**Background**

Shipyards and steelwork shops weld long stiffeners to flat steel panels, with a fillet on each side. Welded by hand, one side after the other, the panel warps and the bead varies. They need a portable welding carriage that runs along the stiffener and carries two MIG torches, so that both fillets are laid in one pass. A small maker of welding machinery will sell it from its catalogue, 400 a year.

**Goals**

- Weld both fillets of a stiffener with a 10 mm web, 250 mm high, with a flange up to 100 mm wide. Each torch points at its root at 45 degrees.
- Travel at any set speed from 150 to 700 mm/min, with a pull of 150 N against dragging leads.
- Follow the stiffener itself; no track is laid.
- Carry two torches of 16 to 22 mm diameter, with 1 kg at each holder.
- Let the welder move each torch at least 35 mm in height and 35 mm across the seam, in fine steps, and tilt it 10 degrees forward or back along the seam.
- Stop, and put out both arcs, on meeting an obstacle at either end.

**Constraints**

- One person lifts it: at most 13 kg without torches and leads.
- At most 750 mm across the seam, 300 mm along it and 650 mm high, at any setting.
- It must stand by itself when it is first set down with both torches fitted.
- A separate supply box gives 24 V DC. The carriage may draw 25 W. The same lead carries both torch triggers.
- No welding current may pass through the carriage's bearings.
- Spatter, grinding dust and warm plate are normal.
- The maker works from simple patterns and moulds, without large hardened dies. One fitter builds each carriage with hand tools.

## Design

## Grip decides the layout

I take 11 kg for the carriage and 2 kg for the torches, so 128 N stands on the plate. Rubber on steel at a friction of 0.42 then pulls only 54 N. For 150 N the wheels need 150 / 0.42 = 357 N, so about 230 N must come from elsewhere.

| Choice | Option | Verdict |
|---|---|---|
| Hold-down | Ballast | 230 N is 23 kg more; breaks the 13 kg limit |
| | Electromagnet | Lets go when the supply fails, and takes from the 25 W |
| | Fixed permanent magnet | Must be torn off the plate by hand |
| | **Permanent magnet on a lever** | Holds without power and lifts clear |
| Driven wheels | One axle | Half the grip, about 77 N |
| | **Both axles, joined by a chain** | All the grip, about 154 N |
| Second torch | Wheels on both sides | Needs clear plate on both sides and a drive across the stiffener |
| | **Arch from one side, hinged** | One chassis; the far arm lifts for setting up |

## A magnet that lifts off

Two neodymium blocks under a 10 mm steel yoke hang 7 mm above the plate and should pull about 240 N. The yoke swings on an arm and two links, all 29 mm between pins, from 4 to 64 degrees off the plumb. That lifts it 29 × (cos 4° − cos 64°) = 16 mm. At the bottom it could sink only another 0.07 mm, so play can't drop it onto the cover. The cover is stainless steel 304, which the field passes.

I estimate 2 N m at the shaft. Disc springs brake it with about 2.3 N m, so the lever should stay put; both torques are to be measured, and the springs pressed harder if it creeps. Lifting takes both, 4.3 N m, or about 39 N at 110 mm.

## Drive

The wheels are 50 mm across: 150 N × 0.025 m = 3.75 N m. A 15 W, 3,000 rpm motor with a 300:1 worm gearhead and 20:30 bevel gears gives 6.7 rpm, or 1,050 mm/min. At 27 % efficiency it gives 5.8 N m. The control board limits its current to 0.9 A, or 21.6 W, since an overload at 1.7 A would take 41 W, 16 W more than the carriage may draw. Starting under load at that limit is to be tested. The range from 150 to 700 mm/min asks for 430 to 2,000 rpm of the motor, held by an encoder.

The idle axle's wheels slip at about 77 N, which is about 2 N m, so the chain pulls up to 2 / 0.01227 = 163 N. A shoe lifts its lower run to take up slack. Each axle runs in two sealed 10 × 26 × 8 bearings. The one on the web side carries about 110 N from the wheels and, at that pull, about 143 N from the chain beside it.

## Following the web, and not falling over

Two rollers, 182 mm apart, run on the web. Their arms slide 22 mm. With the leading arm set 10 mm shorter, the carriage heads in by 3.1 degrees and keeps both rollers in contact. The scrubbing takes some grip; a side force of √(154² − 150²) = 35 N uses up all there is to spare.

With the torches on and the magnet up, the carriage is near its tipping point over the web-side tyres. Each roller pin therefore ends in a skid, 3 mm above the plate and about 48 mm beyond the tyre. The carriage leans about 3.5 degrees and rests there. With the magnet down, 240 N at 118 mm from the tyre's edge adds 28 N m against tipping.

## Over the stiffener and into the root

The arch is 456 mm clear under its hinge. Its arm moves from −2 to 28 degrees and locks through an arc slot, 60 mm from the hinge. Raised fully, the outer head and torch (2.3 kg, 314 mm out) and the arm itself load the lock with about 9 N m. That is 150 N at the lock. With two friction faces at 0.15, the M8 lever must clamp with 500 N, which a hand can give.

Each torch has two crossed dovetail slides with 40 mm of travel and M8 screws, 1.25 mm a turn and self-locking. One steel block is the nut of both, which keeps the pair 41 mm deep. A stem turns for the work angle and slides to stagger the torches; the jaw turns in a split ring for the tilt along the seam.

The inner holder has to come down where the chassis's shoulder would be, so that shoulder is scooped at 45 degrees.

The torch jaw stands in a phenolic bush with a 3 mm flange, which keeps welding current out. The control box also stands on plastic, with nylon sleeves round its screws.

## What 400 a year asks of the pieces

Sand castings suit the arch and chassis: patterns are simple, and ribs put the metal at the edges. They ask for at least 1 degree of draft and 1.5 mm of stock on milled faces.

| Pieces | Material | Process |
|---|---|---|
| Chassis, frames, outer arm, control housing, guide arms, brackets, switch covers, magnet lever | aluminium A356 | sand cast, milled, painted |
| Slide bodies; gibs | aluminium 6061-T6; brass C360 | sawn from profile |
| Slide caps, jaws, lids, magnet arm, hanger | aluminium 6061-T6 | milled |
| Cross blocks | steel 11SMnPb30 | milled, blackened |
| Axles, arch rods, magnet shaft | steel C45 | turned |
| Hubs; tyres | aluminium 6061-T6; rubber CR | turned, broached; moulded on |
| Stems; cradles | brass C360; brass CC754S | turned; investment cast |
| Bushes; jaw bushes | phosphor bronze; phenolic laminate | turned |
| Yoke, links, crank, motor plate | mild steel S235 | laser cut |
| Hoods; apron; bottom cover | steel DC01; brass C260; stainless 304 | laser cut, bent |
| Lead screws, roller pins; rollers | stainless 303; brass C360 | turned |

Bought: gearmotor, bevel gears, chain, sprockets, bearings, magnets, end switches, clamp levers, star knobs, panel controls and fan.

## Leads and stopping

Motor and switch leads pass, plugs first, through a 20 mm hole into the control box; a slit grommet closes it. Panel leads have loops, so the panel lifts 80 mm before it is unplugged. None of the carriage's own wiring runs along the arch.

Start latches a relay through the stop button and the end switch ahead. Opening either cuts the motor and both torches. The controller allows the arcs only while the motor turns. If an obstacle misses the plungers, the motor can push with 5.8 / 0.025 = 232 N, so the wheels slip at 154 N and the arcs burn on in one spot.

## Building and mending it

Bushes are pressed in first, then the axles go in through their gear and sprockets. Next come the motor from below, the chain, the magnet, wheels and guards, the control box, the arch with heads built on the bench, and last the magnet's lever. With the magnet block out, the motor comes down between the axles, which stay in. A wheel on the box side comes off with one nut; those on the web side need the guide arms and the apron off first.

## Check against the brief

| Target | Verdict |
|---|---|
| Both roots at 45° | Met, except with the inner slides within a few mm of both their low and back ends: the cradle meets the scoop there. Sliding the guide arms out moves the root away from that corner |
| Stiffener 250 high, flange 100 | Met; 206 mm remains under the arch, and beside the flange over 80 mm to the inner height slide and, with the arm at 12°, over 50 mm to the outer cross slide |
| 150 to 700 mm/min | Top speed met, 1,050; steadiness at 150 to be tested |
| 150 N pull | Torque met, 5.8 against 3.75 N m, but starting under load to be tested; grip of 154 N likely missed after scrubbing, to be tested |
| Follows the web | To be tested, with the least toe-in that works |
| Torches 16 to 22, 1 kg | Sizes met, but with 22 mm the lid's knob bears on one side (change 3); whether the stem and ring clamps hold 1 kg has to be worked out |
| 35 mm each way | Met, 40 mm a slide; stopping 5 mm short of the low and back ends keeps the inner cradle off the scoop and leaves 35 mm |
| 10° along the seam | Met by the split ring, in which the jaw turns 138° either way |
| Stops, arcs out | Missed unless the obstacle meets a plunger, 20 mm above the plate; to be tested where it does |
| Stands unheld | Leans 3.5° onto its skids; to be tested |
| 13 kg | 11 kg estimated; to be weighed |
| 750 × 300 × 650 | Met: about 660 × 285 × 590 at the widest settings, with the inner stem pushed right back and the jaws shut |
| 24 V, 25 W | Motor at most 0.9 A × 24 V = 21.6 W, and fan 1.2 W, make 22.8 W; that leaves 2.2 W for the board and its relays, total to be measured. One 7-pole socket carries the supply and both triggers |
| No current through bearings | Met by the bush; to be tested with spatter on it |
| Spatter, dust, warm plate | To be tested; bearing lips and the bottom cover are the main seals, but the fan draws unfiltered air into the control box (change 4) |
| 400 a year, simple tooling, one fitter | No large hardened dies, but bearings, bushes and pins need a small hand press, which the maker has yet to agree to |

Two weak spots stay open. Grip has almost no margin even before scrubbing, and it rests on an estimated magnet pull and friction. The cover's screw heads clear the plate by only 2.8 mm, so large spatter must be scraped away first. The buyer must be asked whether that will do; if not, the heads must be sunk and the skids raised.

The model that follows still lacks four changes, and all hold up its release:

1. Put a pulse sensor on each guide roller, and drop the start relay when neither turns. Their leads must stand spatter. The sensor's place beside the roller, and the lead's way from an arm that slides 22 mm to the control box, have to be worked out.
2. Measure the tyres' grip and side force, and size stronger magnets to suit; the lever's brake, its hand force and the chain must follow.
3. Put a ball seat that swivels at least 12° under each star knob, so that it bears evenly on the lid. With a 22 mm torch the bolt leans about 11° from square to the lid, and common spherical washers take only about 3°.
4. Put a dust filter over the fan's opening, and check the cooling with it.

design.py (build123d, millimetres) builds the pieces and their assembly, and ends with product, the parts list, where each made piece names the folder of its shop programs. Its other words: bodies: what moves as one, the first standing still; joins: how the copies of a body hold; joints: a tree, each at 0 in the pose drawn; stops: copies that meet at the end of a range; loops: pins that close a linkage; couples: gears, screws, belts and cables; rolls: how it runs on the floor; cables: drawn only; order: each copy with the way it comes from, and how far; show: about six seconds of the product at work; along: threaded on before the wire is fixed; yearly: how many are made in a year; spec: the ratings, loads, sizes and flows of such a product; drives: what moves each axis; tools: tool points with their payload. Part 1 of 4:

FILE: design.py
"""Twin-torch magnetic fillet welding carriage.

x runs across the seam from the stiffener to the control box, y along the seam, z up from the plate.
"""
from collections import defaultdict
from functools import cache
from math import acos, atan2, copysign, cos, degrees, hypot, pi, radians, sin, tan
from typing import NamedTuple

from build123d import *


# Foundry and shop
STOCK = 1.5  # on faces that are milled; their square edges are broken 0.3 or tumbled, and drawn sharp
DRAFT, POCKET_DRAFT, DEEP_DRAFT = 1.5, 3, 1
LEAD_IN, TIGHT = 0.5, 0.02  # holes for dowels are this much under size
PITCH = {2.5: 0.45, 3: 0.5, 4: 0.7, 5: 0.8, 6: 1.0, 8: 1.25, 10: 1.5, 12: 1.75}
CLEARANCE = {2.5: 2.9, 3: 3.4, 4: 4.5, 5: 5.5, 6: 6.6, 8: 9}
WASHER = {4: (4.3, 9, 0.8), 5: (5.3, 10, 1), 6: (6.4, 12, 1.6), 8: (8.4, 16, 1.6), 10: (10.5, 20, 2)}  # ISO 7089: bore, outside, thickness
SHEET = 1.5

# Chassis
HALF_WIDTH, HALF_LENGTH = 62, 107
FLOOR_Z, DECK_UNDER, DECK_Z, ROOF_Z, UPSTAND_Z = 6, 52, 57, 102, 138
WALL, SIDE_WALL, END_WALL = 5, 7, 10
HUMP_X = (-26, 37)
SLOPE_Z = (60, 87)
UPSTAND_X, UPSTAND_Y = 29, -46
CHAMBER_X, CHAMBER_HALF, DECK_CORNER = 92, 45, 16
MOTOR_SEAT_Z = 51
CABLE_WAY = (-28, 82, 20)  # y, z and diameter of the way from the box into the chassis, which the motor's plug passes
SCOOP_Z, SCOOP_DEPTH, SCOOP_HALF, SCOOP_WALL = 42.5, 10, 46, 4  # the shoulder is scooped at 45 degrees, for the inner cradle

# Running gear
WHEEL_D, WHEEL_WIDTH, RIM_D, WHEEL_X = 50, 20, 41, 69
AXLE_Z = WHEEL_D / 2
AXLE_Y, AXLE_HALF, NUT_X = 79, 93, 84
AXLE_D, GEAR_SEAT_D, AXLE_END_D = 15, 12, 10
CHAIN_PITCH, CHAIN_PLATE, CHAIN_SPAN, SPROCKET_TEETH, SPROCKET_T, SPROCKET_LENGTH = 6.35, 6, 25, 12, 2.8, 12  # ISO 606 04C
CHAIN_LIFT, SHOE_SIZE, SHOE_SCREW_Y, SHOE_SLOT_Z = 10, (14, 36, 10), 9, (14, 22)  # a shoe lifts the lower run to take up the slack
BEARING_D, BEARING_WIDTH, BEARING_FLANGE, BEARING_TIGHT = 26, 8, 2, 0.01  # F6000
AXLE_FLOAT = 0.3  # under the web side's flange; the box side's is seated, and takes the gear's thrust
AXLE_X = -AXLE_FLOAT / 2
BEARING_X = HALF_WIDTH + AXLE_FLOAT / 2 + BEARING_FLANGE - BEARING_WIDTH
MODULE, PINION_TEETH, GEAR_TEETH, GEAR_FACE, MOTOR_X = 1, 20, 30, 6, 5
GEAR_FRONT, GEAR_BACK, GEAR_SHIM = 7.5, 23, (12, 18, 0.5)  # from the apex; the DIN 988 shim is chosen for 0.1 of backlash
HUB_KEY, SPROCKET_KEY, GEAR_KEY = (3, 14, 1.8), (3, 10, 1.8), (4, 12, 2.5)  # DIN 6885 A: width, length, depth in the axle
HUB_KEY_X = 73
MOTOR_PLATE_T = 3
GEARBOX_SCREWS = [(MOTOR_X + x, AXLE_Y + y) for x in (-14, 14) for y in (9, -33)]
MOTOR_PLATE_SCREWS = [(42, y) for y in (55, 66)]  # beside the axle, so the motor comes out past it
MOTOR_DOWELS = [(42, y) for y in (46, 90)]

# Magnet: the plate pulls it down with about 240 N. It hangs level from an arm and two links, near the bottom of their swing,
# so it can't sink further, and asks 2 N m of the lever's shaft at most. Disc springs brake the shaft with 2.3 N m.
PIVOT_X, PIVOT_Z, SHAFT_D, SHAFT_SQUARE = -33, 51, 12, 9
LEVER_ANGLE, LEVER_SCREW, LEVER_T, LEVER_GRIP = 56, 26, 8, 17
MAGNET_SWING, STOP_RADIUS, STOP_PIN_D, CRANK_T = 60, 16, 6, 5
BUSH_D, BUSH_FLANGE = 16, 1
DISC_SPRING, DISC_FITTED, DISC_COUNT = (10.2, 20, 1), 1.25, 3  # DIN 2093, 1.55 high when free; pressed with 1100 N
MAGNET_SIZE, MAGNET_X, MAGNET_Y, MAGNET_Z, YOKE_T = (60, 25, 10), 30, 18, 7, 10
YOKE_Z = MAGNET_Z + MAGNET_SIZE[2]
MAGNET_SCREWS = [(x, 0) for x in (-17, 17)]
LINK_LENGTH, LINK_ANGLE, LINK_WIDTH, LINK_T, LINK_Y, LINK_PIN_D = 29, 4, 10, 4, 31, 5
MAGNET_ARM_WIDTH, TONGUE_WIDTH = 24, 12
SPRING_PIN = (4, 18, 0.8)  # ISO 8752: hole, length, wall; it is tapped into drilled holes, so the shaft needs no backing
HANGER_X, HANGER_END, HANGER_WIDTH, HANGER_T, HANGER_SCREW_X = 20, 72, 40, 6.5, (43, 66)

# Guards, guides and end stops
HOOD_X, HOOD_Z, APRON_Y, APRON_Z, APRON_BEND = -99, 58, 50, 8, 3
HOOD_SCREWS = [(y, 48) for y in (70, 88)]
APRON_SCREWS = [(y, 33) for y in (-30, 30)]
COVER_SCREWS = [(x, y) for x in (-40, 12) for y in (-101, 101)] + [(x, side * y) for x, y in ((-58, 25), (58, 51)) for side in (-1, 1)]
FLANGE_SCREWS, FLANGE_TOP = [(y, 15) for y in (-36.5, 36.5)], 23
GUIDE_T, GUIDE_Z, GUIDE_HEAD_Z, GUIDE_TAIL = 12, (13, 34), (24, 38), 9
GUIDE_SCREW_X, GUIDE_SCREW_Z, GUIDE_TRAVEL = (-54, -22), 22, 22
ROLLER_X, ROLLER_Y, ROLLER_D, ROLLER_T = -136, 91, 30, 10
SKID_D, SKID_Z = 10, 3  # each roller's pin ends in a skid, on which the carriage leans if its torches tip it
STOP_X, PLUNGER_Z, BUMPER_Z, STOP_COVER_T, STOP_BOSS, STOP_FLANGE = 38, 20, 38, 15, 12, 5
PLUNGER_TIP, PLUNGER_TRAVEL = 135, 2

# Arch: all bends are 45 degrees
RAIL, RIM, RIB, TIE_RIB, TIE_BOSS_D, WEB = 42, 4.5, 4, 18, 28, 4.5
FRAME_T, ARM_T, FOOT_T, NOSE_T = 18, 23, 10, 8
RIM_DROP = 0.5  # the cast rims lie this far under the milled pads
HINGE_X, HINGE_Z, TIE_X, TIE_Z = -110, 477, 75, 389
ARCH_CORNER = 78
ARCH_TOP = [(TIE_X, HINGE_Z - ARCH_CORNER), (TIE_X - ARCH_CORNER, HINGE_Z), (HINGE_X, HINGE_Z)]
COLUMN_X, FOOT_X = 8, -4
NOSE_FRAME_PATH = [(COLUMN_X, DECK_Z), (COLUMN_X, 154), (TIE_X, 154 + TIE_X - COLUMN_X), *ARCH_TOP]
FOOT_FRAME_PATH = [(FOOT_X, ROOF_Z - STOCK - 1), (FOOT_X, 167), (TIE_X, 167 + TIE_X - FOOT_X), *ARCH_TOP]
NOSE_STEP_X, FOOT_STEP_Z, NOSE_RAMP, FOOT_RAMP = HINGE_X - 8, 133, 30, 45
COLUMN_SCREW_Z, FLANGE_REACH = (69, 93), 45
FOOT_SCREWS = [(FOOT_X + x, y) for x in (-6, 6) for y in (70, 83)]
ROD_D, JOURNAL_D, HINGE_BUSH_D, ROD_SEAT, ROD_HEAD_SEAT = 18, 15, 20, 1.5, 9
ROD_LENGTH = 2 * HALF_LENGTH - FRAME_T + 2 * ROD_SEAT
ROD_FLATS, ROD_FLAT_LENGTH = 16, 14
LOCK_RADIUS, NOSE_RADIUS, ARM_RANGE, ARM_ANGLE = 60, 72, (-2, 28), 21
ARM_PATH = [(0, 0), (-195, 0), (-276, -81), (-276, -215), (-195, -296), (-195, -345)]
ARM_SLIDE_Z = -303

# Slides
SLIDE_WIDTH, SLIDE_T, SLIDE_LENGTH, CAP_T, SLIDE_GAP = 50, 20, 84, 8, 1
SLIDE_TRAVEL, SCREW_D, SCREW_Y = 40, 8, SLIDE_T / 2
DOVETAIL_MOUTH, DOVETAIL_DEPTH, DOVETAIL_ANGLE, GIB_T, WAY_PLAY = 24, 6.5, 60, 2.5, 0.04
CHANNEL_WIDTH, CHANNEL_FLOOR = 14, 3.5
MOUNT_PITCH, MOUNT_Z = 30, -34
CAP_SCREWS = [(x, y) for x in (-21, 21) for y in (4.5, 15.5)]
GIB_SCREW_Z, SCALE_SCREW_Z = 22, 38
SCALE_SIZE, TICK_PITCH, TICK_WIDTH, TICK_DEPTH = (10, 96, 0.8), 2, 0.15, 0.3
SCREW_NECK_D, SCREW_COLLAR, SCREW_PILOT_D, SCREW_END_PLAY = 8, (11, 2), 5, 0.3
KNOB_D, KNOB_HEAD, KNOB_LENGTH, KNOB_NECK, KNOB_FLUTES, KNOB_BORE, KNOB_SET_Z = 40, 13, 38, (15, 17), 8, 16, 9
WAVE_WASHER = 0.5
INNER_SETTING, OUTER_SETTING = (3, 7), (3, 5)  # of the cross block, from the middle of the height and cross slides

# Torch holders
BRACKET_T, STEM_X, STEM_Z, STEM_D, STEM_LENGTH = 10, 64, -52, 14, 97
BOSS_D, BOSS_Y, LUG_X, LUG_Y, LUG_D, LUG_HALF, SLIT = 22, (-3, 51), 16, 34, 16, 13, 2
BRACKET_HOLES = [(x, z + side * MOUNT_PITCH / 2) for x, z in ((0, 0), (15, 0), (30, -15)) for side in (1, -1)]
CRADLE_WIDTH, CRADLE_T, STEM_SPIGOT = 18, 4.5, (9, 1)
SWIVEL_Y, SWIVEL_D, RING_D, RING_Z, PINCH_Y, PINCH_HALF, RING_SLIT = 34, 16, 26, (-37, -26), 52, 10, 1.5
JAW_SPIGOT, JAW_GAP = (12, 10), 3  # the jaw stands in a flanged insulating bush
JAW_WIDTH, JAW_HALF, VEE_Z, LID_VEE, LID_VEE_Y, LID_SHUT = 26, 21, -19, 6, 13, 9
LID_PIVOT, BOLT_PIVOT, JAW_PIN_D, KNUCKLE = (-16, 3), (16, -17), 4, (10, 4.5)
LID_Y, LID_Z, EYE = (-5, 43), (-4.5, 6.5), (12, 6)
JAW_TOP = LID_PIVOT[1] + LID_Z[0] / cos(radians(LID_SHUT)) - (JAW_HALF - LID_PIVOT[0]) * tan(radians(LID_SHUT))
INNER_WORK_ANGLE, OUTER_WORK_ANGLE = -40, -14
JAW_SWING, BOLT_SWING, LID_SWING = 138, 112, 138
LOCK_LEVER_ANGLE, INNER_LEVER_ANGLE, OUTER_LEVER_ANGLE, CLAMP_LEVER_END = -51, 137, 71, 197  # the inner lever is indexed to lie behind the bumper
INNER_CRADLE_Y, OUTER_CRADLE_Y = 39, 82  # from the bracket's plate

# Control box
PAD_T, BOX_WALL = 5, 4
BOX_X, BOX_Y, BOX_Z = (HUMP_X[1] + PAD_T, 116), (-45, 106), DECK_Z + PAD_T
BOX_MID = (sum(BOX_X) / 2, sum(BOX_Y) / 2)
PANEL_Z, PANEL_TILT, PANEL_SIZE, BAND = 136, 8, (77, 154), (10, 1.2)
PANEL_SCREWS = [(x, y) for x in (-33, 33) for y in (-72, 72)]
SOCKET_AT, SPEED_AT, LAMP_AT = (17.5, -51), (11.5, -10), (-16.5, 54.5)
BUTTONS_AT = [(16, y) for y in (25.5, 59)]
TOGGLES_AT = [(-16.5, -53 + 20 * k) for k in range(4)]
SOCKET_SCREWS = (16.5, (-75, 45, 165))  # radius and angles
SOCKET_HOLE, SWITCH_HOLE, SPEED_HOLE, LAMP_HOLE = 25.2, 12.2, 9.2, 5.1
BOX_SCREWS = [(54, -30), (80, -30), (68, 89), (82, 89)]
SLEEVE, SLEEVE_FLANGE = (4.2, 6, 3.8), (10, 1.5)  # nylon, to insulate the box from its screws
FAN_AT, FAN_PITCH, FAN_OPENING = (80.5, 92), 32, 38  # 40 mm fan
RATING_AT, RATING_SIZE, RATING_RIVETS = (77.5, 90), (62, 47, 0.5), [(x, y) for x in (-27.5, 27.5) for y in (-20.5, 20.5)]
TRAY_SCREW_Y, TRAY_SCREW_Z, TRAY_X, TRAY_Y = (-10, 70), 75.5, 49, (-22, 82)
VENTS = [(101, 10 * k) for k in range(1, 8)]
BOARD_SIZE, BOARD_AT, STANDOFF = (56, 100, 1.6), (77, 30), 8
BOARD_SCREWS = [(x, y) for x in (-23.5, 23.5) for y in (-45.5, 45.5)]
PLUG_HEIGHT = 7  # JST XH headers
PLUGS = {"motor": (-9.6, -45), "fan": (9.6, -45), "socket": (23.5, -28), "buttons": (23.5, 16), "near end": (-23.5, -33), "far end": (-23.5, -20), "toggles": (-23.5, 8)}

X, Y, Z = Vector(1, 0, 0), Vector(0, 1, 0), Vector(0, 0, 1)
CUT, COMMON = Mode.SUBTRACT, Mode.INTERSECT
UPRIGHT = (Align.CENTER, Align.CENTER, Align.MIN)
FAR = 700


# ---------------------------------------------------------------- sketches and features

def polar(radius, angle, centre=(0, 0)):
    return centre[0] + radius * cos(radians(angle)), centre[1] + radius * sin(radians(angle))


def lean(height, angle=DEEP_DRAFT):
    return height * tan(radians(angle))


def across(y=0):
    """The plane of x and z at y."""
    return Plane.XZ.offset(-y)


def outline(corners, plane=Plane.XY):
    """A closed sketch through corners (a, b) or (a, b, radius)."""
    points = [c[:2] for c in corners]
    if sum(p[0] * q[1] - q[0] * p[1] for p, q in zip(points, points[1:] + points[:1])) < 0:
        points.reverse()
    with BuildSketch() as sketch:
        Polygon(*points, align=None)
        for a, b, radius in (c for c in corners if len(c) > 2 and c[2]):
            fillet(sketch.vertices().sort_by_distance((a, b, 0))[0], radius)
    return plane * sketch.sketch


def oblong(a, b, radius=0, plane=Plane.XY):
    return outline([(a[0], b[0], radius), (a[1], b[0], radius), (a[1], b[1], radius), (a[0], b[1], radius)], plane)


def disc(d, at=(0, 0), plane=Plane.XY):
    with BuildSketch() as sketch:
        with Locations(at):
            Circle(d / 2)
    return plane * sketch.sketch


def slot(start, end, width, plane=Plane.XY):
    with BuildSketch() as sketch:
        with Locations(((start[0] + end[0]) / 2, (start[1] + end[1]) / 2)):
            SlotCenterToCenter(hypot(end[0] - start[0], end[1] - start[1]), width, degrees(atan2(end[1] - start[1], end[0] - start[0])))
    return plane * sketch.sketch


def arc_slot(centre, radius, angles, width, plane=Plane.XY):
    with BuildSketch() as sketch:
        SlotArc(Edge.make_three_point_arc(*(polar(radius, a, centre) for a in (angles[0], sum(angles) / 2, angles[1]))), width)
    return plane * sketch.sketch


def hexagon(flats, plane=Plane.XY):
    return outline([polar(flats / 2 / cos(pi / 6), 60 * k) for k in range(6)], plane)


def beside(path, distance):
    """The corners of the line that runs at a distance to the left of a path."""
    ways = [(Vector(b) - Vector(a)).normalized() for a, b in zip(path, path[1:])]
    corners = []
    for point, before, after in zip(path, ways[:1] + ways, ways + ways[-1:]):
        corner = Vector(point) + Z.cross(before + after) * distance / (1 + before.dot(after))
        corners.append((corner.X, corner.Y))
    return corners


def turns(path):
    """The angle through which a path turns left at each inner corner."""
    ways = [atan2(b[1] - a[1], b[0] - a[0]) for a, b in zip(path, path[1:])]
    return [(degrees(b - a) + 180) % 360 - 180 for a, b in zip(ways, ways[1:])]


def edges_of(path, width, inner, outer):
    """The left and right edges of a strip along a path, with a radius inside and outside each bend."""
    bends = [0, *turns(path), 0]
    return [[(*p, (inner if turn * side > 0 else outer) if turn else 0) for p, turn in zip(beside(path, side * width / 2), bends)] for side in (1, -1)]


def folded(path, plane, radius=SHEET):
    """The section of a sheet whose middle follows a path."""
    left, right = edges_of(path, SHEET, radius, radius + SHEET)
    return outline(left + right[::-1], plane)


def block(x=(-FAR, FAR), y=(-FAR, FAR), z=(-FAR, FAR), mode=Mode.ADD):
    with Locations((min(x), min(y), min(z))):
        Box(abs(x[1] - x[0]), abs(y[1] - y[0]), abs(z[1] - z[0]), align=Align.MIN, mode=mode)


def peg(d, length, start=(0, 0, 0), way=Z, mode=Mode.ADD):
    with Locations(Plane(start, z_dir=way)):
        Cylinder(d / 2, length, align=UPRIGHT, mode=mode)


def cone(d0, d1, length, start=(0, 0, 0), way=Z, mode=Mode.ADD):
    with Locations(Plane(start, z_dir=way)):
        Cone(d0 / 2, d1 / 2, length, align=UPRIGHT, mode=mode)


def turned(profile, mode=Mode.ADD):
    """Revolves corners (radius, z) about z."""
    revolve(outline(profile, Plane.XZ), Axis.Z, mode=mode)


def drafted(sketch, length, way, taper=DRAFT, root=0, tip=0):
    """A solid drawn from a sketch with draft, its edges rounded at the root and the tip."""
    with BuildPart() as part:
        extrude(sketch, length, dir=way, taper=taper)
        for radius, end in ((root, 0), (tip, -1)):
            if radius:
                fillet(part.faces().filter_by(Axis((0, 0, 0), way)).group_by(Axis((0, 0, 0), way))[end].edges(), radius)
    return part.part


class Holes(NamedTuple):
    """Like holes that start at points and run along a way. kind: drill, tap, ream, bore or seat (a flat counterbore)."""
    name: str
    at: list
    way: Vector
    d: float
    depth: float
    kind: str = "drill"
    blind: bool = False
    mouth: float = 0  # diameter of a countersink or lead-in
    fine: float = 0  # pitch of a fine thread

    @property
    def pitch(self):
        return self.fine or PITCH[self.d]

    @property
    def cut_depth(self):
        """How far the full size goes."""
        return self.depth + (0 if self.blind or self.kind == "seat" else 2 * self.pitch if self.kind == "tap" else 1)

    @property
    def pilot(self):
        """Diameter and depth of the drill that goes first."""
        if self.kind == "tap":
            return round(self.d - self.pitch + 0.01, 1), self.cut_depth + 1.5 * self.pitch + 0.1
        if self.kind == "ream":
            return round(self.d - 0.2, 1), self.cut_depth + 0.7
        return self.d, self.cut_depth


def drill(*groups):
    """Cuts holes into the part being built."""
    for holes in groups:
        d, depth = holes.pilot
        profile = [(0, 0), (max(holes.mouth, holes.d) / 2, 0)]
        profile += [(holes.d / 2, (holes.mouth - holes.d) / 2)] if holes.mouth else []
        profile += [(holes.d / 2, holes.cut_depth)] + ([(d / 2, holes.cut_depth), (d / 2, depth)] if d < holes.d else [])
        profile += [(0, depth + (0 if holes.kind in ("seat", "bore") else 0.3 * d))]
        tool = Solid.revolve(outline(profile, Plane.XZ).face(), 360, Axis.Z)
        with Locations(*(Plane(p, z_dir=holes.way) for p in holes.at)):
            add(tool, mode=CUT)


def seat(point, way, spin=0):
    """The place of a piece whose z points along a way."""
    return Plane(point, z_dir=way).location * Rot(0, 0, spin)


# ---------------------------------------------------------------- chassis

SCOOP_FLOOR, SCOOP_END = SCOOP_Z + SCOOP_DEPTH, SCOOP_HALF - 11  # it is cast down to a floor just above the parting, and milled from there
SEAT_PADS = [((33, 48), (42, 93)), ((33, HANGER_END + 1), (-HANGER_WIDTH / 2 - 2, HANGER_WIDTH / 2 + 2))]  # for the motor plate and the magnet's hanger


def scoop_z(x, inside=0):
    """The height of the scoop's slope, or of a face that lies so far inside it."""
    return SCOOP_Z + x + HALF_WIDTH - inside / cos(pi / 4)


@cache
def chassis_room(below=0):
    """The hollow of the chassis, which a core forms."""
    side, end, low, roof = HALF_WIDTH - SIDE_WALL, HALF_LENGTH - END_WALL, FLOOR_Z - STOCK - below - 6, ROOF_Z - 1 - WALL
    near, far = HUMP_X[0] + WALL + 1, HUMP_X[1] - WALL - 1
    section = [(-side, low), (side, low), (side, DECK_UNDER, 4), (far, DECK_UNDER, 2), (far, roof, 4), (near, roof, 4),
               (near, SLOPE_Z[1] - 2, 2), (-side, SLOPE_Z[0] - 1, 4)]
    with BuildPart() as room:
        extrude(outline(section, across(0)), end, both=True)
        fillet(room.faces().filter_by(Axis.Y).edges().filter_by_position(Axis.Z, low + 1, FAR), 3)
        add(drafted(oblong((side - 10, CHAMBER_X - WALL - 1), (WALL - CHAMBER_HALF, CHAMBER_HALF - WALL), 4, Plane.XY.offset(low)), DECK_UNDER - low, Z, 0, tip=3))
        scoop = [(-side - 1, scoop_z(-side - 1, SCOOP_WALL)), (near, scoop_z(near, SCOOP_WALL)), (near, roof), (-side - 1, roof)]
        extrude(outline(scoop, across(0)), SCOOP_HALF + WALL, both=True, mode=CUT)
        for x, y in SEAT_PADS:
            add(drafted(oblong(x, y, 3, Plane.XY.offset(DECK_UNDER + 1)), DECK_UNDER + 1 - MOTOR_SEAT_Z + STOCK, -Z, 10), mode=CUT)
        add(drafted(oblong((FOOT_X - 13, FOOT_X + 13), (62, 91), 4, Plane.XY.offset(roof + 1)), 4, -Z, 20), mode=CUT)
    return room.part


@cache
def chassis_shape():
    """The outside of the chassis as cast, parted under the deck."""
    side, end, front, half = HALF_WIDTH + STOCK + 0.9, HALF_LENGTH + STOCK + 1, CHAMBER_X + STOCK + 0.9, CHAMBER_HALF + 1
    parting = Plane.XY.offset(DECK_UNDER)
    face = HUMP_X[1] + lean(BOX_Z - DECK_Z)
    top, deep = UPSTAND_Z - DECK_Z, DECK_UNDER - FLOOR_Z + STOCK
    hump = [(-side - 3, DECK_UNDER), (face + 8, DECK_UNDER), (face + 8, DECK_Z), (face, DECK_Z, 2), (face - lean(top), UPSTAND_Z, 2), (UPSTAND_X + 0.7, UPSTAND_Z, 2),
            (UPSTAND_X, ROOF_Z - 1, 2), (HUMP_X[0] + 0.4, ROOF_Z - 1, 2), (HUMP_X[0], SLOPE_Z[1], 3), (-HALF_WIDTH, SLOPE_Z[0]), (-side - 3, SLOPE_Z[0] - 3.6)]
    wall = [(HUMP_X[0] + 0.4 * (z - SLOPE_Z[1]) / (ROOF_Z - 1 - SLOPE_Z[1]), z) for z in (scoop_z(HUMP_X[0]), ROOF_Z)]
    with BuildPart() as scoop:
        extrude(oblong((-side - 5, 0), (-SCOOP_HALF, SCOOP_HALF), 0, parting), ROOF_Z, taper=-DRAFT)
        extrude(outline([(-side - 5, SCOOP_FLOOR), (SCOOP_DEPTH - HALF_WIDTH, SCOOP_FLOOR), (*wall[0], 3), wall[1], (-side - 5, ROOF_Z)], across(0)), end, both=True, mode=COMMON)
        fillet(scoop.faces().filter_by(lambda face: abs(face.normal_at().Y) > 0.9).edges().filter_by(lambda edge: edge.center().X > -side - 4 and edge.center().Z < ROOF_Z - 1), 2)
    with BuildPart() as shape:
        extrude(outline(hump, across(0)), end + 1, both=True)
        extrude(oblong((-side, front), (-end, end), 0, parting), UPSTAND_Z, taper=DEEP_DRAFT, mode=COMMON)
        notch = [(-end - 2, ROOF_Z - 1), (UPSTAND_Y - 1, ROOF_Z - 1, 3), (UPSTAND_Y, UPSTAND_Z, 6), (UPSTAND_Y + 9, UPSTAND_Z), (UPSTAND_Y + 9, UPSTAND_Z + 5), (-end - 2, UPSTAND_Z + 5)]
        extrude(outline(notch, Plane.YZ), HALF_WIDTH, mode=CUT)
        extrude(outline([(-side, -end), (front, -end, DECK_CORNER), (front, end, DECK_CORNER), (-side, end)], parting), DECK_Z - DECK_UNDER, taper=DEEP_DRAFT)
        extrude(oblong((-side, front), (-end, end), 0, parting), deep, dir=-Z, taper=DEEP_DRAFT)
        for s in (-1, 1):
            wheel_bay = oblong((side - lean(deep), front + 10), sorted((s * (half - lean(deep)), s * (end + 10))), 4, parting.offset(-deep))
            add(drafted(wheel_bay, deep, Z, DEEP_DRAFT, tip=2.5), mode=CUT)
        extrude(oblong((HUMP_X[0] + 1, FOOT_X + 23), (HALF_LENGTH - FLANGE_REACH - 3, HALF_LENGTH + 1), 3, Plane.XY.offset(ROOF_Z - 4)), 4 + STOCK, taper=2)
        add(scoop.part, mode=CUT)
    return shape.part


BEARING_SEAT_D = 31
STOP_PIN_AT = Vector(PIVOT_X, HALF_LENGTH, PIVOT_Z) + STOP_RADIUS * X.rotate(Axis.Y, -LEVER_ANGLE - MAGNET_SWING / 2)
CHASSIS_HOLES = {
    "under": [Holes("bottom cover", [(x, y, FLOOR_Z) for x, y in COVER_SCREWS], Z, 3, 7.5, "tap", True),
              Holes("motor plate", [(x, y, MOTOR_SEAT_Z) for x, y in MOTOR_PLATE_SCREWS], Z, 5, DECK_Z - MOTOR_SEAT_Z, "tap"),
              Holes("motor plate dowels", [(x, y, MOTOR_SEAT_Z) for x, y in MOTOR_DOWELS], Z, 4 - TIGHT, DECK_Z - MOTOR_SEAT_Z, "ream"),
              Holes("magnet hanger", [(x, 0, MOTOR_SEAT_Z) for x in HANGER_SCREW_X], Z, 4, DECK_Z - MOTOR_SEAT_Z, "tap")],
    "top": [Holes("frame foot", [(x, y, ROOF_Z) for x, y in FOOT_SCREWS], -Z, 5, 9, "tap"),
            Holes("control box", [(x, y, DECK_Z) for x, y in BOX_SCREWS], -Z, 4, DECK_Z - DECK_UNDER, "tap")],
    "web": [Holes("bearing seats", [(-HALF_WIDTH, y, AXLE_Z) for y in (-AXLE_Y, AXLE_Y)], X, BEARING_D - BEARING_TIGHT, 2 * HALF_WIDTH + 2, "bore", mouth=BEARING_D + LEAD_IN),
            Holes("hoods and apron", [(-HALF_WIDTH, s * y, z) for y, z in HOOD_SCREWS for s in (-1, 1)] + [(-HALF_WIDTH, y, z) for y, z in APRON_SCREWS], X, 4, SIDE_WALL, "tap")],
    "front": [Holes("bearing flange seats", [(HALF_WIDTH + 3, y, AXLE_Z) for y in (-AXLE_Y, AXLE_Y)], -X, BEARING_SEAT_D, 3, "seat"),
              Holes("cover flange", [(CHAMBER_X, y, z) for y, z in FLANGE_SCREWS], -X, 4, WALL + 2, "tap"),
              Holes("cable way", [(HUMP_X[1] + 0.5, *CABLE_WAY[:2])], -X, CABLE_WAY[2], WALL + 2, "seat")],
    **{end: [Holes("magnet shaft bush", [(PIVOT_X, s * HALF_LENGTH, PIVOT_Z)], -s * Y, BUSH_D, END_WALL, "ream", mouth=BUSH_D + 2 * LEAD_IN),
             Holes("end switch", [(STOP_X, s * HALF_LENGTH, PLUNGER_Z)], -s * Y, 12.2, END_WALL),
             Holes("guide arm, outer screw", [(GUIDE_SCREW_X[0], s * HALF_LENGTH, GUIDE_SCREW_Z)], -s * Y, 5, 8.5, "tap", True),
             Holes("guide arm and bumper", [(GUIDE_SCREW_X[1], s * HALF_LENGTH, GUIDE_SCREW_Z), (STOP_X, s * HALF_LENGTH, BUMPER_Z)], -s * Y, 5, END_WALL, "tap")]
       for end, s in (("near", -1), ("far", 1))}}
CHASSIS_HOLES["near"].append(Holes("nose frame", [(COLUMN_X + x * MOUNT_PITCH / 2, -HALF_LENGTH, z) for x in (-1, 1) for z in COLUMN_SCREW_Z], Y, 5, END_WALL, "tap"))
CHASSIS_HOLES["far"].append(Holes("stop pin", [STOP_PIN_AT], -Y, STOP_PIN_D - TIGHT, END_WALL, "ream", mouth=STOP_PIN_D + LEAD_IN))
FLANGE_CHAMFER = 1.2
SHOE_SLOT, SHOE_RECESS = 4.4, (8, 2.5)  # the screw heads lie behind the apron


def shoe_slot(side, width):
    return slot(*((side * SHOE_SCREW_Y, z) for z in SHOE_SLOT_Z), width, Plane.YZ.offset(-HALF_WIDTH))


def make_chassis():
    with BuildPart() as chassis:
        add(chassis_shape())
        add(chassis_room(), mode=CUT)
        plan = [(-HALF_WIDTH, -HALF_LENGTH), (CHAMBER_X, -HALF_LENGTH, DECK_CORNER), (CHAMBER_X, HALF_LENGTH, DECK_CORNER), (-HALF_WIDTH, HALF_LENGTH)]
        extrude(outline(plan, Plane.XY.offset(FLOOR_Z)), FAR, mode=COMMON)
        block((HUMP_X[0] - 1, FOOT_X + 24), z=(ROOF_Z, FAR), mode=CUT)
        for x, y in SEAT_PADS:
            block(x, y, (MOTOR_SEAT_Z - 3, MOTOR_SEAT_Z), CUT)
        foot = (SCOOP_DEPTH - HALF_WIDTH, SCOOP_FLOOR)
        extrude(outline([(-HALF_WIDTH, SCOOP_Z), foot, (-HALF_WIDTH, SCOOP_FLOOR)], across()), SCOOP_END, both=True, mode=CUT)
        for side in (-1, 1):
            cone(2 * SCOOP_DEPTH, 0, SCOOP_DEPTH, (-HALF_WIDTH, side * SCOOP_END, SCOOP_FLOOR), X, CUT)
            for width, depth in (SHOE_RECESS, (SHOE_SLOT, SIDE_WALL + 1)):
                extrude(shoe_slot(side, width), depth, dir=X, mode=CUT)
        extrude(outline([(CHAMBER_X - FLANGE_CHAMFER, FLOOR_Z), (CHAMBER_X, FLOOR_Z), (CHAMBER_X, FLOOR_Z + FLANGE_CHAMFER)], across()), HALF_WIDTH, both=True, mode=CUT)
        drill(*(holes for side in CHASSIS_HOLES.values() for holes in side))
    return chassis.part


# ---------------------------------------------------------------- running gear

AXLE_THREAD, CENTRE_HOLE = 12, (4, 3.46)
# Along the axles, from their middle. The web side's nut clamps wheel, bearing, sprocket, spacer, gear and shim against a shoulder.
SPROCKET_FACE, GEAR_APEX = SPROCKET_LENGTH - BEARING_X, MOTOR_X - AXLE_X
GEAR_SHOULDER, SPACER_SIZE = GEAR_APEX - GEAR_FRONT + GEAR_SHIM[2], (13, 16, GEAR_APEX - GEAR_BACK - SPROCKET_FACE)
SPROCKET_KEY_X, GEAR_KEY_X = SPROCKET_FACE - SPROCKET_LENGTH / 2, GEAR_APEX - GEAR_BACK + GEAR_KEY[1] / 2 + 0.5
CHAIN_X = AXLE_X + SPROCKET_FACE - SPROCKET_T / 2
SEAT_R, SEAT_END = AXLE_END_D / 2 + 0.004, BEARING_X + BEARING_WIDTH  # the bearing's seat is ground to 10 k6; the wheel's is 0.01 under


def axle_end(side, drive):
    """Corners (radius, z) from an end inward; side -1 is the web's."""
    r, gear = AXLE_END_D / 2 - 0.005, GEAR_SEAT_D / 2 - 0.005
    corners = [(r - 1, side * AXLE_HALF), (r, side * (AXLE_HALF - 1)), (r, side * (SEAT_END + 0.5)), (SEAT_R, side * SEAT_END)]
    if side > 0:
        return corners + [(SEAT_R, BEARING_X), (AXLE_D / 2 - LEAD_IN, BEARING_X), (AXLE_D / 2, BEARING_X - LEAD_IN)]
    if drive:
        corners += [(SEAT_R, SPROCKET_FACE + 1), (gear - LEAD_IN, SPROCKET_FACE + 1), (gear, SPROCKET_FACE + 1 + LEAD_IN)]
    r, shoulder = (gear, GEAR_SHOULDER) if drive else (SEAT_R, SPROCKET_FACE)
    return corners + [(r, shoulder), (AXLE_D / 2 - 0.3, shoulder), (AXLE_D / 2, shoulder + 0.3)]


def keyseats(drive):
    """Place, key and the axle's radius there."""
    ends = [(z, key, AXLE_END_D / 2) for z, key in ((-HUB_KEY_X, HUB_KEY), (HUB_KEY_X, HUB_KEY), (SPROCKET_KEY_X, SPROCKET_KEY))]
    return ends + ([(GEAR_KEY_X, GEAR_KEY, GEAR_SEAT_D / 2)] if drive else [])


def key_sketch(size, z=0, x=0):
    width, length, _ = size
    return slot((0, z - (length - width) / 2), (0, z + (length - width) / 2), width, Plane.YZ.offset(x))


def axle(drive):
    """Along z, with its keyseats toward +x."""
    web, box = ([(0, side * (AXLE_HALF - CENTRE_HOLE[1])), (CENTRE_HOLE[0] / 2, side * AXLE_HALF), *axle_end(side, drive)] for side in (-1, 1))
    with BuildPart() as part:
        turned(web + box[::-1])
        for z, key, radius in keyseats(drive):
            extrude(key_sketch(key, z, radius - key[2]), 4, mode=CUT)
    return part.part


def make_axle():
    return axle(True)


def make_idle_axle():
    return axle(False)


def make_gear_spacer():
    """Its bore passes the sprocket's key."""
    return ring(*SPACER_SIZE)


SPROCKET_R = CHAIN_PITCH / 2 / sin(pi / SPROCKET_TEETH)
SHOE_X, SHOE_Z, SHOE_RAMP = SIDE_WALL - HALF_WIDTH, AXLE_Z - SPROCKET_R + CHAIN_LIFT - CHAIN_PLATE / 2 - SHOE_SIZE[2] / 2, 15
SHOE_HOLES = [Holes("screws", [(SHOE_SIZE[0], side * SHOE_SCREW_Y, 0) for side in (-1, 1)], -X, 4, SHOE_SIZE[0], "tap")]


def shoe_sketch():
    half, high, flat = SHOE_SIZE[1] / 2, SHOE_SIZE[2] / 2, 1.5 * CHAIN_PITCH
    side = [(half, -high, 1), (half, high - (half - flat) * tan(radians(SHOE_RAMP)), 1), (flat, high, 10)]
    return outline(side + [(-y, z, r) for y, z, r in side[::-1]], Plane.YZ)


def make_chain_shoe():
    with BuildPart() as shoe:
        extrude(shoe_sketch(), SHOE_SIZE[0])
        drill(*SHOE_HOLES)
    return shoe.part


HUB_BACK, HUB_FACE, HUB_NOSE_D, HUB_RECESS_D = BEARING_X + BEARING_WIDTH, WHEEL_X + WHEEL_WIDTH, 15, 34
HUB_FLOOR, HUB_KEYWAY = NUT_X - WASHER[10][2], AXLE_END_D / 2 + 1.4


def make_hub():
    """Along z, measured from the middle of the axle."""
    with BuildPart() as hub:
        turned([(0, HUB_BACK), (HUB_NOSE_D / 2 - 0.3, HUB_BACK), (HUB_NOSE_D / 2, HUB_BACK + 0.3), (HUB_NOSE_D / 2, WHEEL_X), (RIM_D / 2, WHEEL_X), (RIM_D / 2, HUB_FACE), (HUB_RECESS_D / 2 + 1, HUB_FACE),
                (HUB_RECESS_D / 2, HUB_FACE - 1), (HUB_RECESS_D / 2, HUB_FLOOR), (0, HUB_FLOOR)])
        drill(Holes("axle", [(0, 0, HUB_BACK)], Z, AXLE_END_D, HUB_FLOOR - HUB_BACK, "bore", mouth=AXLE_END_D + 2 * LEAD_IN))
        block((0, HUB_KEYWAY), (-HUB_KEY[0] / 2, HUB_KEY[0] / 2), mode=CUT)
    return hub.part


def make_tyre():
    with BuildPart() as tyre:
        turned([(RIM_D / 2, WHEEL_X), (WHEEL_D / 2, WHEEL_X, 1.5), (WHEEL_D / 2, HUB_FACE, 1.5), (RIM_D / 2, HUB_FACE)])
    return tyre.part


MOTOR_PILOT = 22


def motor_plate_sketch():
    """With a notch for the far end switch's lead."""
    near, far = AXLE_Y - 39, AXLE_Y + 15
    with BuildSketch() as plate:
        add(outline([(MOTOR_X - 20, near, 3), (47, near, 3), (47, far, 3), (33, far, 1), (33, far - 7, 3), (24, far - 7, 3), (24, far, 1), (MOTOR_X - 20, far, 3)]))
        with Locations((MOTOR_X, AXLE_Y)):
            Circle(MOTOR_PILOT / 2 + 0.1, mode=CUT)
        for spots, d in ((GEARBOX_SCREWS, 4), (MOTOR_PLATE_SCREWS, 5)):
            with Locations(*spots):
                Circle(CLEARANCE[d] / 2, mode=CUT)
    return plate.sketch


MOTOR_PLATE_HOLES = [Holes("dowels", [(x, y, MOTOR_PLATE_T) for x, y in MOTOR_DOWELS], -Z, 4.03, MOTOR_PLATE_T, "ream")]


def make_motor_plate():
    with BuildPart() as plate:
        extrude(motor_plate_sketch(), MOTOR_PLATE_T)
        drill(*MOTOR_PLATE_HOLES)
    return plate.part


# ---------------------------------------------------------------- magnet

SHAFT_SHOULDER = HALF_LENGTH + BUSH_FLANGE
SHAFT_NEAR, SHAFT_FAR, SHAFT_RUN_D = -SHAFT_SHOULDER - DISC_COUNT * DISC_FITTED, SHAFT_SHOULDER + CRANK_T - 0.2, SHAFT_D - 0.07
SHAFT_NECK = [(4.5, SHAFT_NEAR), (5, SHAFT_NEAR + LEAD_IN), (5, 1 - SHAFT_SHOULDER), (SHAFT_RUN_D / 2 - LEAD_IN, 1 - SHAFT_SHOULDER), (SHAFT_RUN_D / 2, 1 + LEAD_IN - SHAFT_SHOULDER)]  # guides the disc springs
SHAFT_END_HOLES = [Holes("end screw", [(0, 0, z)], way, 6, 14, "tap", True) for z, way in ((SHAFT_NEAR, Z), (SHAFT_FAR, -Z))]
SHAFT_PIN_HOLES = Holes("cross pin", [(SHAFT_D / 2, 0, 0)], -X, SPRING_PIN[0], SHAFT_D)


def make_magnet_shaft():
    """Along z, with its cross hole along x."""
    r = SHAFT_RUN_D / 2
    with BuildPart() as shaft:
        turned([(0, SHAFT_NEAR), *SHAFT_NECK, (r, SHAFT_FAR - LEAD_IN), (r - LEAD_IN, SHAFT_FAR), (0, SHAFT_FAR)])
        with BuildSketch(Plane.XY.offset(SHAFT_SHOULDER)):
            Circle(SHAFT_D)
            Rectangle(SHAFT_SQUARE, SHAFT_SQUARE, mode=CUT)
        extrude(amount=CRANK_T, mode=CUT)
        drill(*SHAFT_END_HOLES, SHAFT_PIN_HOLES)
    return shaft.part


def bush_profile(outside, length, flange):
    """Outside of a bush that is pressed in with 0.03 of interference."""
    r = outside / 2 + 0.015
    return [(r - 0.4, length), (r, length - 1), (r, 0)] + ([(flange[0] / 2, 0), (flange[0] / 2, -flange[1])] if flange else [])


def bush(bore, outside, length, flange=None):
    low = -flange[1] if flange else 0
    with BuildPart() as part:
        turned([(bore / 2, length - 0.4), (bore / 2 + 0.4, length), *bush_profile(outside, length, flange), (bore / 2 + 0.4, low), (bore / 2, low + 0.4)])
    return part.part


SHAFT_BUSH = (SHAFT_D, BUSH_D, END_WALL, (BUSH_D + 5, BUSH_FLANGE))


def make_shaft_bush():
    return bush(*SHAFT_BUSH)


ARM_PIN, LINK_PIN = (polar(LINK_LENGTH, LINK_ANGLE - 90, (x, PIVOT_Z)) for x in (PIVOT_X, HANGER_X))
ARM_HUB_R, ARM_EYE_R, FORK_WIDTH, PIN_HOLE = 9, 6, TONGUE_WIDTH + 0.4, LINK_PIN_D + 0.1
MAGNET_ARM_HOLES = {
    "side": [Holes("shaft", [(PIVOT_X, -MAGNET_ARM_WIDTH / 2, PIVOT_Z)], Y, SHAFT_D, MAGNET_ARM_WIDTH, "ream", mouth=SHAFT_D + 2 * LEAD_IN),
             Holes("clevis pin", [(ARM_PIN[0], -MAGNET_ARM_WIDTH / 2, ARM_PIN[1])], Y, PIN_HOLE, MAGNET_ARM_WIDTH)],
    "under": [Holes("cross pin", [(PIVOT_X, 0, PIVOT_Z - ARM_HUB_R)], Z, SPRING_PIN[0], 2 * ARM_HUB_R)]}


def magnet_arm_sketch(y=0):
    pivot, spread = (PIVOT_X, PIVOT_Z), degrees(acos((ARM_HUB_R - ARM_EYE_R) / LINK_LENGTH))
    hub, eye = ([polar(r, LINK_ANGLE - 90 + a, centre) for a in (spread, middle, -spread)] for r, centre, middle in ((ARM_HUB_R, pivot, 180), (ARM_EYE_R, ARM_PIN, 0)))
    with BuildSketch() as sketch:
        with BuildLine():
            ThreePointArc(*hub)
            ThreePointArc(*eye)
            Line(hub[0], eye[0])
            Line(hub[2], eye[2])
        make_face()
    return across(y) * sketch.sketch


def make_magnet_arm():
    """Forked for the yoke's tongue."""
    with BuildPart() as arm:
        extrude(magnet_arm_sketch(), MAGNET_ARM_WIDTH / 2, both=True)
        block(y=(-FORK_WIDTH / 2, FORK_WIDTH / 2), z=(0, PIVOT_Z - ARM_HUB_R), mode=CUT)
        drill(*MAGNET_ARM_HOLES["side"], *MAGNET_ARM_HOLES["under"])
    return arm.part


YOKE_HALF, YOKE_PIN_Z, YOKE_DOWEL = LINK_Y - 0.5, LINK_PIN[1] - YOKE_Z, 12
YOKE_HOLES = [Holes("magnets", [(MAGNET_X + x, s * MAGNET_Y, YOKE_T) for x, _ in MAGNET_SCREWS for s in (-1, 1)], -Z, 4, YOKE_T, "tap"),
              Holes("clevis pin", [(ARM_PIN[0], -TONGUE_WIDTH / 2, YOKE_PIN_Z)], Y, PIN_HOLE, TONGUE_WIDTH),
              *(Holes("link dowel", [(LINK_PIN[0], s * YOKE_HALF, YOKE_PIN_Z)], -s * Y, LINK_PIN_D - TIGHT, YOKE_DOWEL - LINK_T, "ream", True) for s in (-1, 1))]


def yoke_sketch():
    """With a tongue for the arm, and a hole through which the hanger's screw goes in."""
    back, front = MAGNET_X - MAGNET_SIZE[0] / 2, MAGNET_X + MAGNET_SIZE[0] / 2
    side = [(front, YOKE_HALF, 2), (back - 2, YOKE_HALF, 4), (ARM_PIN[0] + 11, TONGUE_WIDTH / 2, 4), (ARM_PIN[0] - ARM_EYE_R, TONGUE_WIDTH / 2, 2)]
    with BuildSketch() as yoke:
        add(outline(side + [(x, -y, r) for x, y, r in side[::-1]]))
        add(disc(10, (HANGER_SCREW_X[0], 0)), mode=CUT)
    return yoke.sketch


def make_yoke():
    with BuildPart() as yoke:
        extrude(yoke_sketch(), YOKE_T)
        drill(*YOKE_HOLES[:2], *(holes._replace(kind="drill", depth=holes.pilot[1]) for holes in YOKE_HOLES[2:]))  # reamed down to the drill's point
    return yoke.part


LINK_HOLES = [Holes("top pin", [(0, 0, LINK_T)], -Z, LINK_PIN_D - TIGHT, LINK_T, "ream"), Holes("yoke dowel", [(LINK_LENGTH, 0, LINK_T)], -Z, PIN_HOLE, LINK_T)]


def link_sketch():
    return slot((0, 0), (LINK_LENGTH, 0), LINK_WIDTH)


def make_magnet_link():
    with BuildPart() as link:
        extrude(link_sketch(), LINK_T)
        drill(*LINK_HOLES)
    return link.part


HANGER_Z = MOTOR_SEAT_Z - HANGER_T
HANGER_HOLES = {"side": [Holes("top pin", [(HANGER_X, -HANGER_WIDTH / 2, PIVOT_Z)], Y, PIN_HOLE, HANGER_WIDTH, mouth=PIN_HOLE + 2 * LEAD_IN)],
                "under": [Holes("screws", [(x, 0, HANGER_Z) for x in HANGER_SCREW_X], Z, CLEARANCE[4], HANGER_T, mouth=9)]}


def hanger_sketch(y=0):
    back, top = HANGER_X - 5.5, PIVOT_Z + 5.5
    return outline([(back, HANGER_Z, 4), (HANGER_END, HANGER_Z, 1), (HANGER_END, MOTOR_SEAT_Z, 1), (HANGER_X + 10, MOTOR_SEAT_Z, 7), (HANGER_X + 3, top, 5), (back, top, 5)], across(y))


def make_magnet_hanger():
    with BuildPart() as hanger:
        extrude(hanger_sketch(), HANGER_WIDTH / 2, both=True)
        drill(*HANGER_HOLES["side"], *HANGER_HOLES["under"])
    return hanger.part


CRANK_HOLES = [Holes("lever screw", [(LEVER_SCREW, 0, CRANK_T)], -Z, 6, CRANK_T, "tap")]
CRANK_SLOT = STOP_PIN_D + 0.2
CRANK_SLOT_END = MAGNET_SWING / 2 - degrees(0.08 / STOP_RADIUS)
CRANK_SQUARE = [polar((SHAFT_SQUARE + 0.03) / 2 / cos(pi / 4), 90 * k + 45 - LEVER_ANGLE) for k in range(4)]


def crank_sketch():
    """Along the lever, with a heel beside it. The arc slot's ends stop the magnet on and off."""
    with BuildSketch() as crank:
        add(outline([(-11, 14, 10), (LEVER_SCREW + 9, 14, 10), (LEVER_SCREW + 9, -14, 10), (8, -14, 1), (7, -20, 2), (-4, -20, 2), (-11, -6, 6)]))
        Circle(SHAFT_SQUARE / 2 - 0.2, mode=CUT)
        add(arc_slot((0, 0), STOP_RADIUS, (-CRANK_SLOT_END, CRANK_SLOT_END), CRANK_SLOT), mode=CUT)
    return crank.sketch


def make_crank():
    with BuildPart() as crank:
        extrude(crank_sketch(), CRANK_T)
        extrude(outline(CRANK_SQUARE), CRANK_T, mode=CUT)
        drill(*CRANK_HOLES)
    return crank.part


LEVER_HOLES = [Holes("crank screws", [(x, 0, LEVER_T) for x in (0, LEVER_SCREW)], -Z, CLEARANCE[6], LEVER_T, mouth=11.4)]


@cache
def lever_casting():
    """Along x from its pivot, lying on its flat side."""
    half = [(-15, 6.5, 3), (-5, 14, 4), (62, 14, 12), (86, 7.5, 12), (126, 7.5, 3)]
    side = [(-20, -5), (130, -5), (130, LEVER_GRIP - 6), (118, LEVER_GRIP, 4), (92, LEVER_GRIP, 6), (62, LEVER_T, 6), (-20, LEVER_T)]
    with BuildPart() as lever:
        extrude(outline(half + [(x, -y, r) for x, y, r in half[::-1]], Plane.XY.offset(-STOCK)), 24, taper=2)
        extrude(outline(side, across()), 20, both=True, mode=COMMON)
    return lever.part


def make_lever():
    with BuildPart() as lever:
        add(lever_casting())
        block(z=(-FAR, 0), mode=CUT)
        drill(*LEVER_HOLES)
    return lever.part


# ---------------------------------------------------------------- guards, guide arms and end stops

HOOD_PATH = [(HALF_LENGTH - SHEET / 2, APRON_Z), (HALF_LENGTH - SHEET / 2, HOOD_Z - SHEET / 2), (63, HOOD_Z - SHEET / 2), (53, HOOD_Z - SHEET / 2 - 10)]
HOOD_EDGE_X, HOOD_TAB_Y = -HALF_WIDTH - 2 * SHEET, (65, 93)
HOOD_TAB_PATH = [(HOOD_EDGE_X - 2, HOOD_Z - SHEET / 2), (-HALF_WIDTH - SHEET / 2, HOOD_Z - SHEET / 2), (-HALF_WIDTH - SHEET / 2, 42)]


@cache
def make_far_hood():
    with BuildPart() as hood:
        extrude(folded(HOOD_PATH, Plane.YZ.offset(HOOD_X)), HOOD_EDGE_X - HOOD_X)
        extrude(folded(HOOD_TAB_PATH, across(HOOD_TAB_Y[0])), HOOD_TAB_Y[1] - HOOD_TAB_Y[0], dir=Y)
        drill(Holes("screws", [(-HALF_WIDTH, y, z) for y, z in HOOD_SCREWS], -X, CLEARANCE[4], SHEET))
    return hood.part


def make_near_hood():
    with BuildPart() as hood:
        add(mirror(make_far_hood(), Plane.XZ, Mode.PRIVATE))
    return hood.part


APRON_PATH = [(x - SHEET / 2, y) for x, y in ((HOOD_X, -HALF_LENGTH + 1), (HOOD_X, -APRON_Y), (-HALF_WIDTH, -APRON_Y), (-HALF_WIDTH, APRON_Y), (HOOD_X, APRON_Y), (HOOD_X, HALF_LENGTH - 1))]


APRON_CORNER = 4
APRON_NOTCH = [(-43, HOOD_Z), (-38, 40, 3), (38, 40, 3), (43, HOOD_Z)]  # in front of the scoop

def make_apron():
    with BuildPart() as apron:
        extrude(folded(APRON_PATH, Plane.XY.offset(APRON_Z), APRON_BEND), HOOD_Z - APRON_Z)
        extrude(outline(APRON_NOTCH, Plane.YZ.offset(-HALF_WIDTH)), SHEET, dir=-X, mode=CUT)
        for _, y in (APRON_PATH[0], APRON_PATH[-1]):
            extrude(outline([(y, HOOD_Z), (y, HOOD_Z - APRON_CORNER), (y - copysign(APRON_CORNER, y), HOOD_Z)], Plane.YZ.offset(HOOD_X)), SHEET, dir=-X, mode=CUT)
        drill(Holes("screws", [(-HALF_WIDTH, y, z) for y, z in APRON_SCREWS], -X, CLEARANCE[4], SHEET))
    return apron.part


COVER_PATH = [(CHAMBER_X - 10, FLOOR_Z - SHEET / 2), (CHAMBER_X + SHEET / 2, FLOOR_Z - SHEET / 2), (CHAMBER_X + SHEET / 2, FLANGE_TOP)]


def cover_corners(front):
    """The bottom cover's outline, as far as x = front, with an ear under each switch cover."""
    side, end, ear = HALF_WIDTH - 0.5, HALF_LENGTH - 0.5, HALF_LENGTH + STOP_COVER_T
    half = [(front, CHAMBER_HALF), (side, CHAMBER_HALF, 3), (side, end, 2), (STOP_X + 19, end, 1), (STOP_X + 13, ear, 8), (STOP_X - 13, ear, 8), (STOP_X - 19, end, 1), (-side, end, 2)]
    return half + [(x, -y, *r) for x, y, *r in half[::-1]]


def make_bottom_cover():
    with BuildPart() as cover:
        extrude(outline(cover_corners(COVER_PATH[0][0]), Plane.XY.offset(FLOOR_Z - SHEET)), SHEET)
        extrude(folded(COVER_PATH, across()), CHAMBER_HALF, both=True)
        drill(Holes("screws", [(x, y, FLOOR_Z) for x, y in COVER_SCREWS], -Z, CLEARANCE[3], SHEET),
              Holes("flange screws", [(CHAMBER_X, y, z) for y, z in FLANGE_SCREWS], X, CLEARANCE[4], SHEET))
    return cover.part


GUIDE_SEAT_X, GUIDE_SLOT = -106, 5.2
GUIDE_SLOT_X = (GUIDE_SCREW_X[0] + 0.08, GUIDE_SCREW_X[1] + GUIDE_TRAVEL - 0.08)
ROLLER_PIN_SEAT = 8


def roller_pin_hole(side):
    return Holes("roller pin", [(ROLLER_X, side * ROLLER_Y, GUIDE_HEAD_Z[0])], Z, ROLLER_PIN_SEAT, GUIDE_HEAD_Z[1] - GUIDE_HEAD_Z[0], "ream", mouth=ROLLER_PIN_SEAT + LEAD_IN)


@cache
def guide_casting():
    """The far guide arm as cast, parted under its head."""
    inner, outer, parting = HALF_LENGTH - STOCK - 0.5, HALF_LENGTH + GUIDE_T + STOCK + 0.5, Plane.XY.offset(GUIDE_HEAD_Z[0])
    plan = [(GUIDE_TAIL, inner, 5), (GUIDE_TAIL, outer, 5), (-146, outer, 8), (-150, ROLLER_Y + 1, 40), (-143, 71, 9), (-124, 71, 7), (-119, inner, 7)]
    keel = [*plan[:3], (-146, HALF_LENGTH + 0.5, 2), (-120, HALF_LENGTH + 0.5), (-110, inner)]
    top = GUIDE_HEAD_Z[1]
    side = [(-160, GUIDE_HEAD_Z[0] - 3), (-146, GUIDE_HEAD_Z[0] - 3), (-132, GUIDE_Z[0], 14), (20, GUIDE_Z[0]), (20, GUIDE_Z[1] - 9), (-12, GUIDE_Z[1], 10), (-90, GUIDE_Z[1], 100),
            (-114, top, 40), (-160, top)]
    dome = [(60, 0), (2 * HALF_LENGTH, 0), (2 * HALF_LENGTH, top), (ROLLER_Y - 7, top, 25), (60, top - 8)]
    with BuildPart() as guide:
        extrude(outline(plan, parting), top - GUIDE_HEAD_Z[0] + 0.5, taper=3)
        add(drafted(outline(keel, parting), GUIDE_HEAD_Z[0] - GUIDE_Z[0] + 0.5, -Z, 2))
        extrude(outline(side, across()), 2 * HALF_LENGTH, dir=Y, mode=COMMON)
        extrude(outline(dome, Plane.YZ), FAR, both=True, mode=COMMON)
        tops = guide.faces().filter_by(lambda face: face.normal_at().Z > 0.5)
        fillet([edge for edge in tops.edges() if sum(edge in face.edges() for face in tops) == 1], 4)
    return guide.part


@cache
def make_far_guide():
    with BuildPart() as guide:
        add(guide_casting())
        block(y=(HALF_LENGTH + GUIDE_T, FAR), mode=CUT)
        block((GUIDE_SEAT_X, FAR), (0, HALF_LENGTH), mode=CUT)
        extrude(slot(*((x, GUIDE_SCREW_Z) for x in GUIDE_SLOT_X), GUIDE_SLOT, across(HALF_LENGTH)), GUIDE_T, dir=Y, mode=CUT)
        drill(roller_pin_hole(1))
    return guide.part


def make_near_guide():
    with BuildPart() as guide:
        add(mirror(make_far_guide(), Plane.XZ, Mode.PRIVATE))
    return guide.part


ROLLER_BORE, ROLLER_PLAY = 10, 0.3
ROLLER_RIM = [(ROLLER_D / 2 - 1, ROLLER_T), (ROLLER_D / 2, ROLLER_T - 1), (ROLLER_D / 2, 1), (ROLLER_D / 2 - 1, 0)]


def make_roller():
    with BuildPart() as roller:
        turned([(0, ROLLER_T), *ROLLER_RIM, (0, 0)])
        drill(Holes("pin", [(0, 0, ROLLER_T)], -Z, ROLLER_BORE, ROLLER_T, "bore", mouth=ROLLER_BORE + LEAD_IN))
    return roller.part


ROLLER_PIN = [(ROLLER_PIN_SEAT / 2 - 0.4, GUIDE_HEAD_Z[1] - GUIDE_HEAD_Z[0]), (ROLLER_PIN_SEAT / 2 + 0.02, GUIDE_HEAD_Z[1] - GUIDE_HEAD_Z[0] - 1), (ROLLER_PIN_SEAT / 2 + 0.02, 0),
              (ROLLER_BORE / 2 - 0.035, 0), (ROLLER_BORE / 2 - 0.035, -ROLLER_T - ROLLER_PLAY), (7.5, -ROLLER_T - ROLLER_PLAY), (7.5, -ROLLER_T - ROLLER_PLAY - 2.5)]
SKID_TIP = SKID_Z - GUIDE_HEAD_Z[0]
SKID = [(SKID_D / 2 - 1.5, SKID_TIP), (SKID_D / 2, SKID_TIP + 1.5), (SKID_D / 2, ROLLER_PIN[-1][1] - 2.5), ROLLER_PIN[-1]]


def make_roller_pin():
    with BuildPart() as pin:
        turned([(0, ROLLER_PIN[0][1]), *ROLLER_PIN[:-1], *SKID[::-1], (0, SKID_TIP)])
    return pin.part


BUMPER_RISE = BUMPER_Z - PLUNGER_Z
STOP_COVER_HOLES = [Holes("switch seat", [(0, 0, STOP_COVER_T + 2.5)], -Z, 17, 2.5, "seat"),
                    Holes("nut seat", [(0, BUMPER_RISE, STOP_BOSS + 5)], -Z, 14, 5, "seat"),
                    Holes("end switch", [(0, 0, STOP_COVER_T)], -Z, 12, STOP_COVER_T, "tap", fine=1),
                    Holes("bumper", [(0, BUMPER_RISE, STOP_BOSS)], -Z, CLEARANCE[5], STOP_BOSS)]


@cache
def stop_cover_casting():
    """Lying on its back, about the switch: a flange, a bulge that slopes off toward +y, and the bumper's boss."""
    low, high, top = FLOOR_Z - PLUNGER_Z + 0.5, BUMPER_RISE + 9, STOP_COVER_T + STOCK
    with BuildPart() as cover:
        add(drafted(oblong((-18.5, 18.5), (low + 0.3, high - 2), 3), top + 1, Z, 2))
        extrude(outline([(-20, 0), (20, 0), (17, top, 11), (-17, top, 11)], across()), FAR, both=True, mode=COMMON)
        extrude(outline([(low, 0), (high, 0), (high, 2), (10, top + 0.5, 12), (low, top + 0.5)], Plane.YZ), FAR, both=True, mode=COMMON)
        add(drafted(outline([(-20.5, low, 3), (20.5, low, 3), (20.5, high, 9), (-20.5, high, 9)], Plane.XY.offset(-STOCK)), STOP_FLANGE + STOCK, Z, 3, tip=1.5))
        add(drafted(disc(13.5, (0, BUMPER_RISE), Plane.XY.offset(STOP_FLANGE - 1)), STOP_BOSS + STOCK - STOP_FLANGE + 1, Z, 4))
    return cover.part


def make_stop_cover():
    with BuildPart() as cover:
        add(stop_cover_casting())
        block(z=(-FAR, 0), mode=CUT)
        drill(*STOP_COVER_HOLES)
    return cover.part
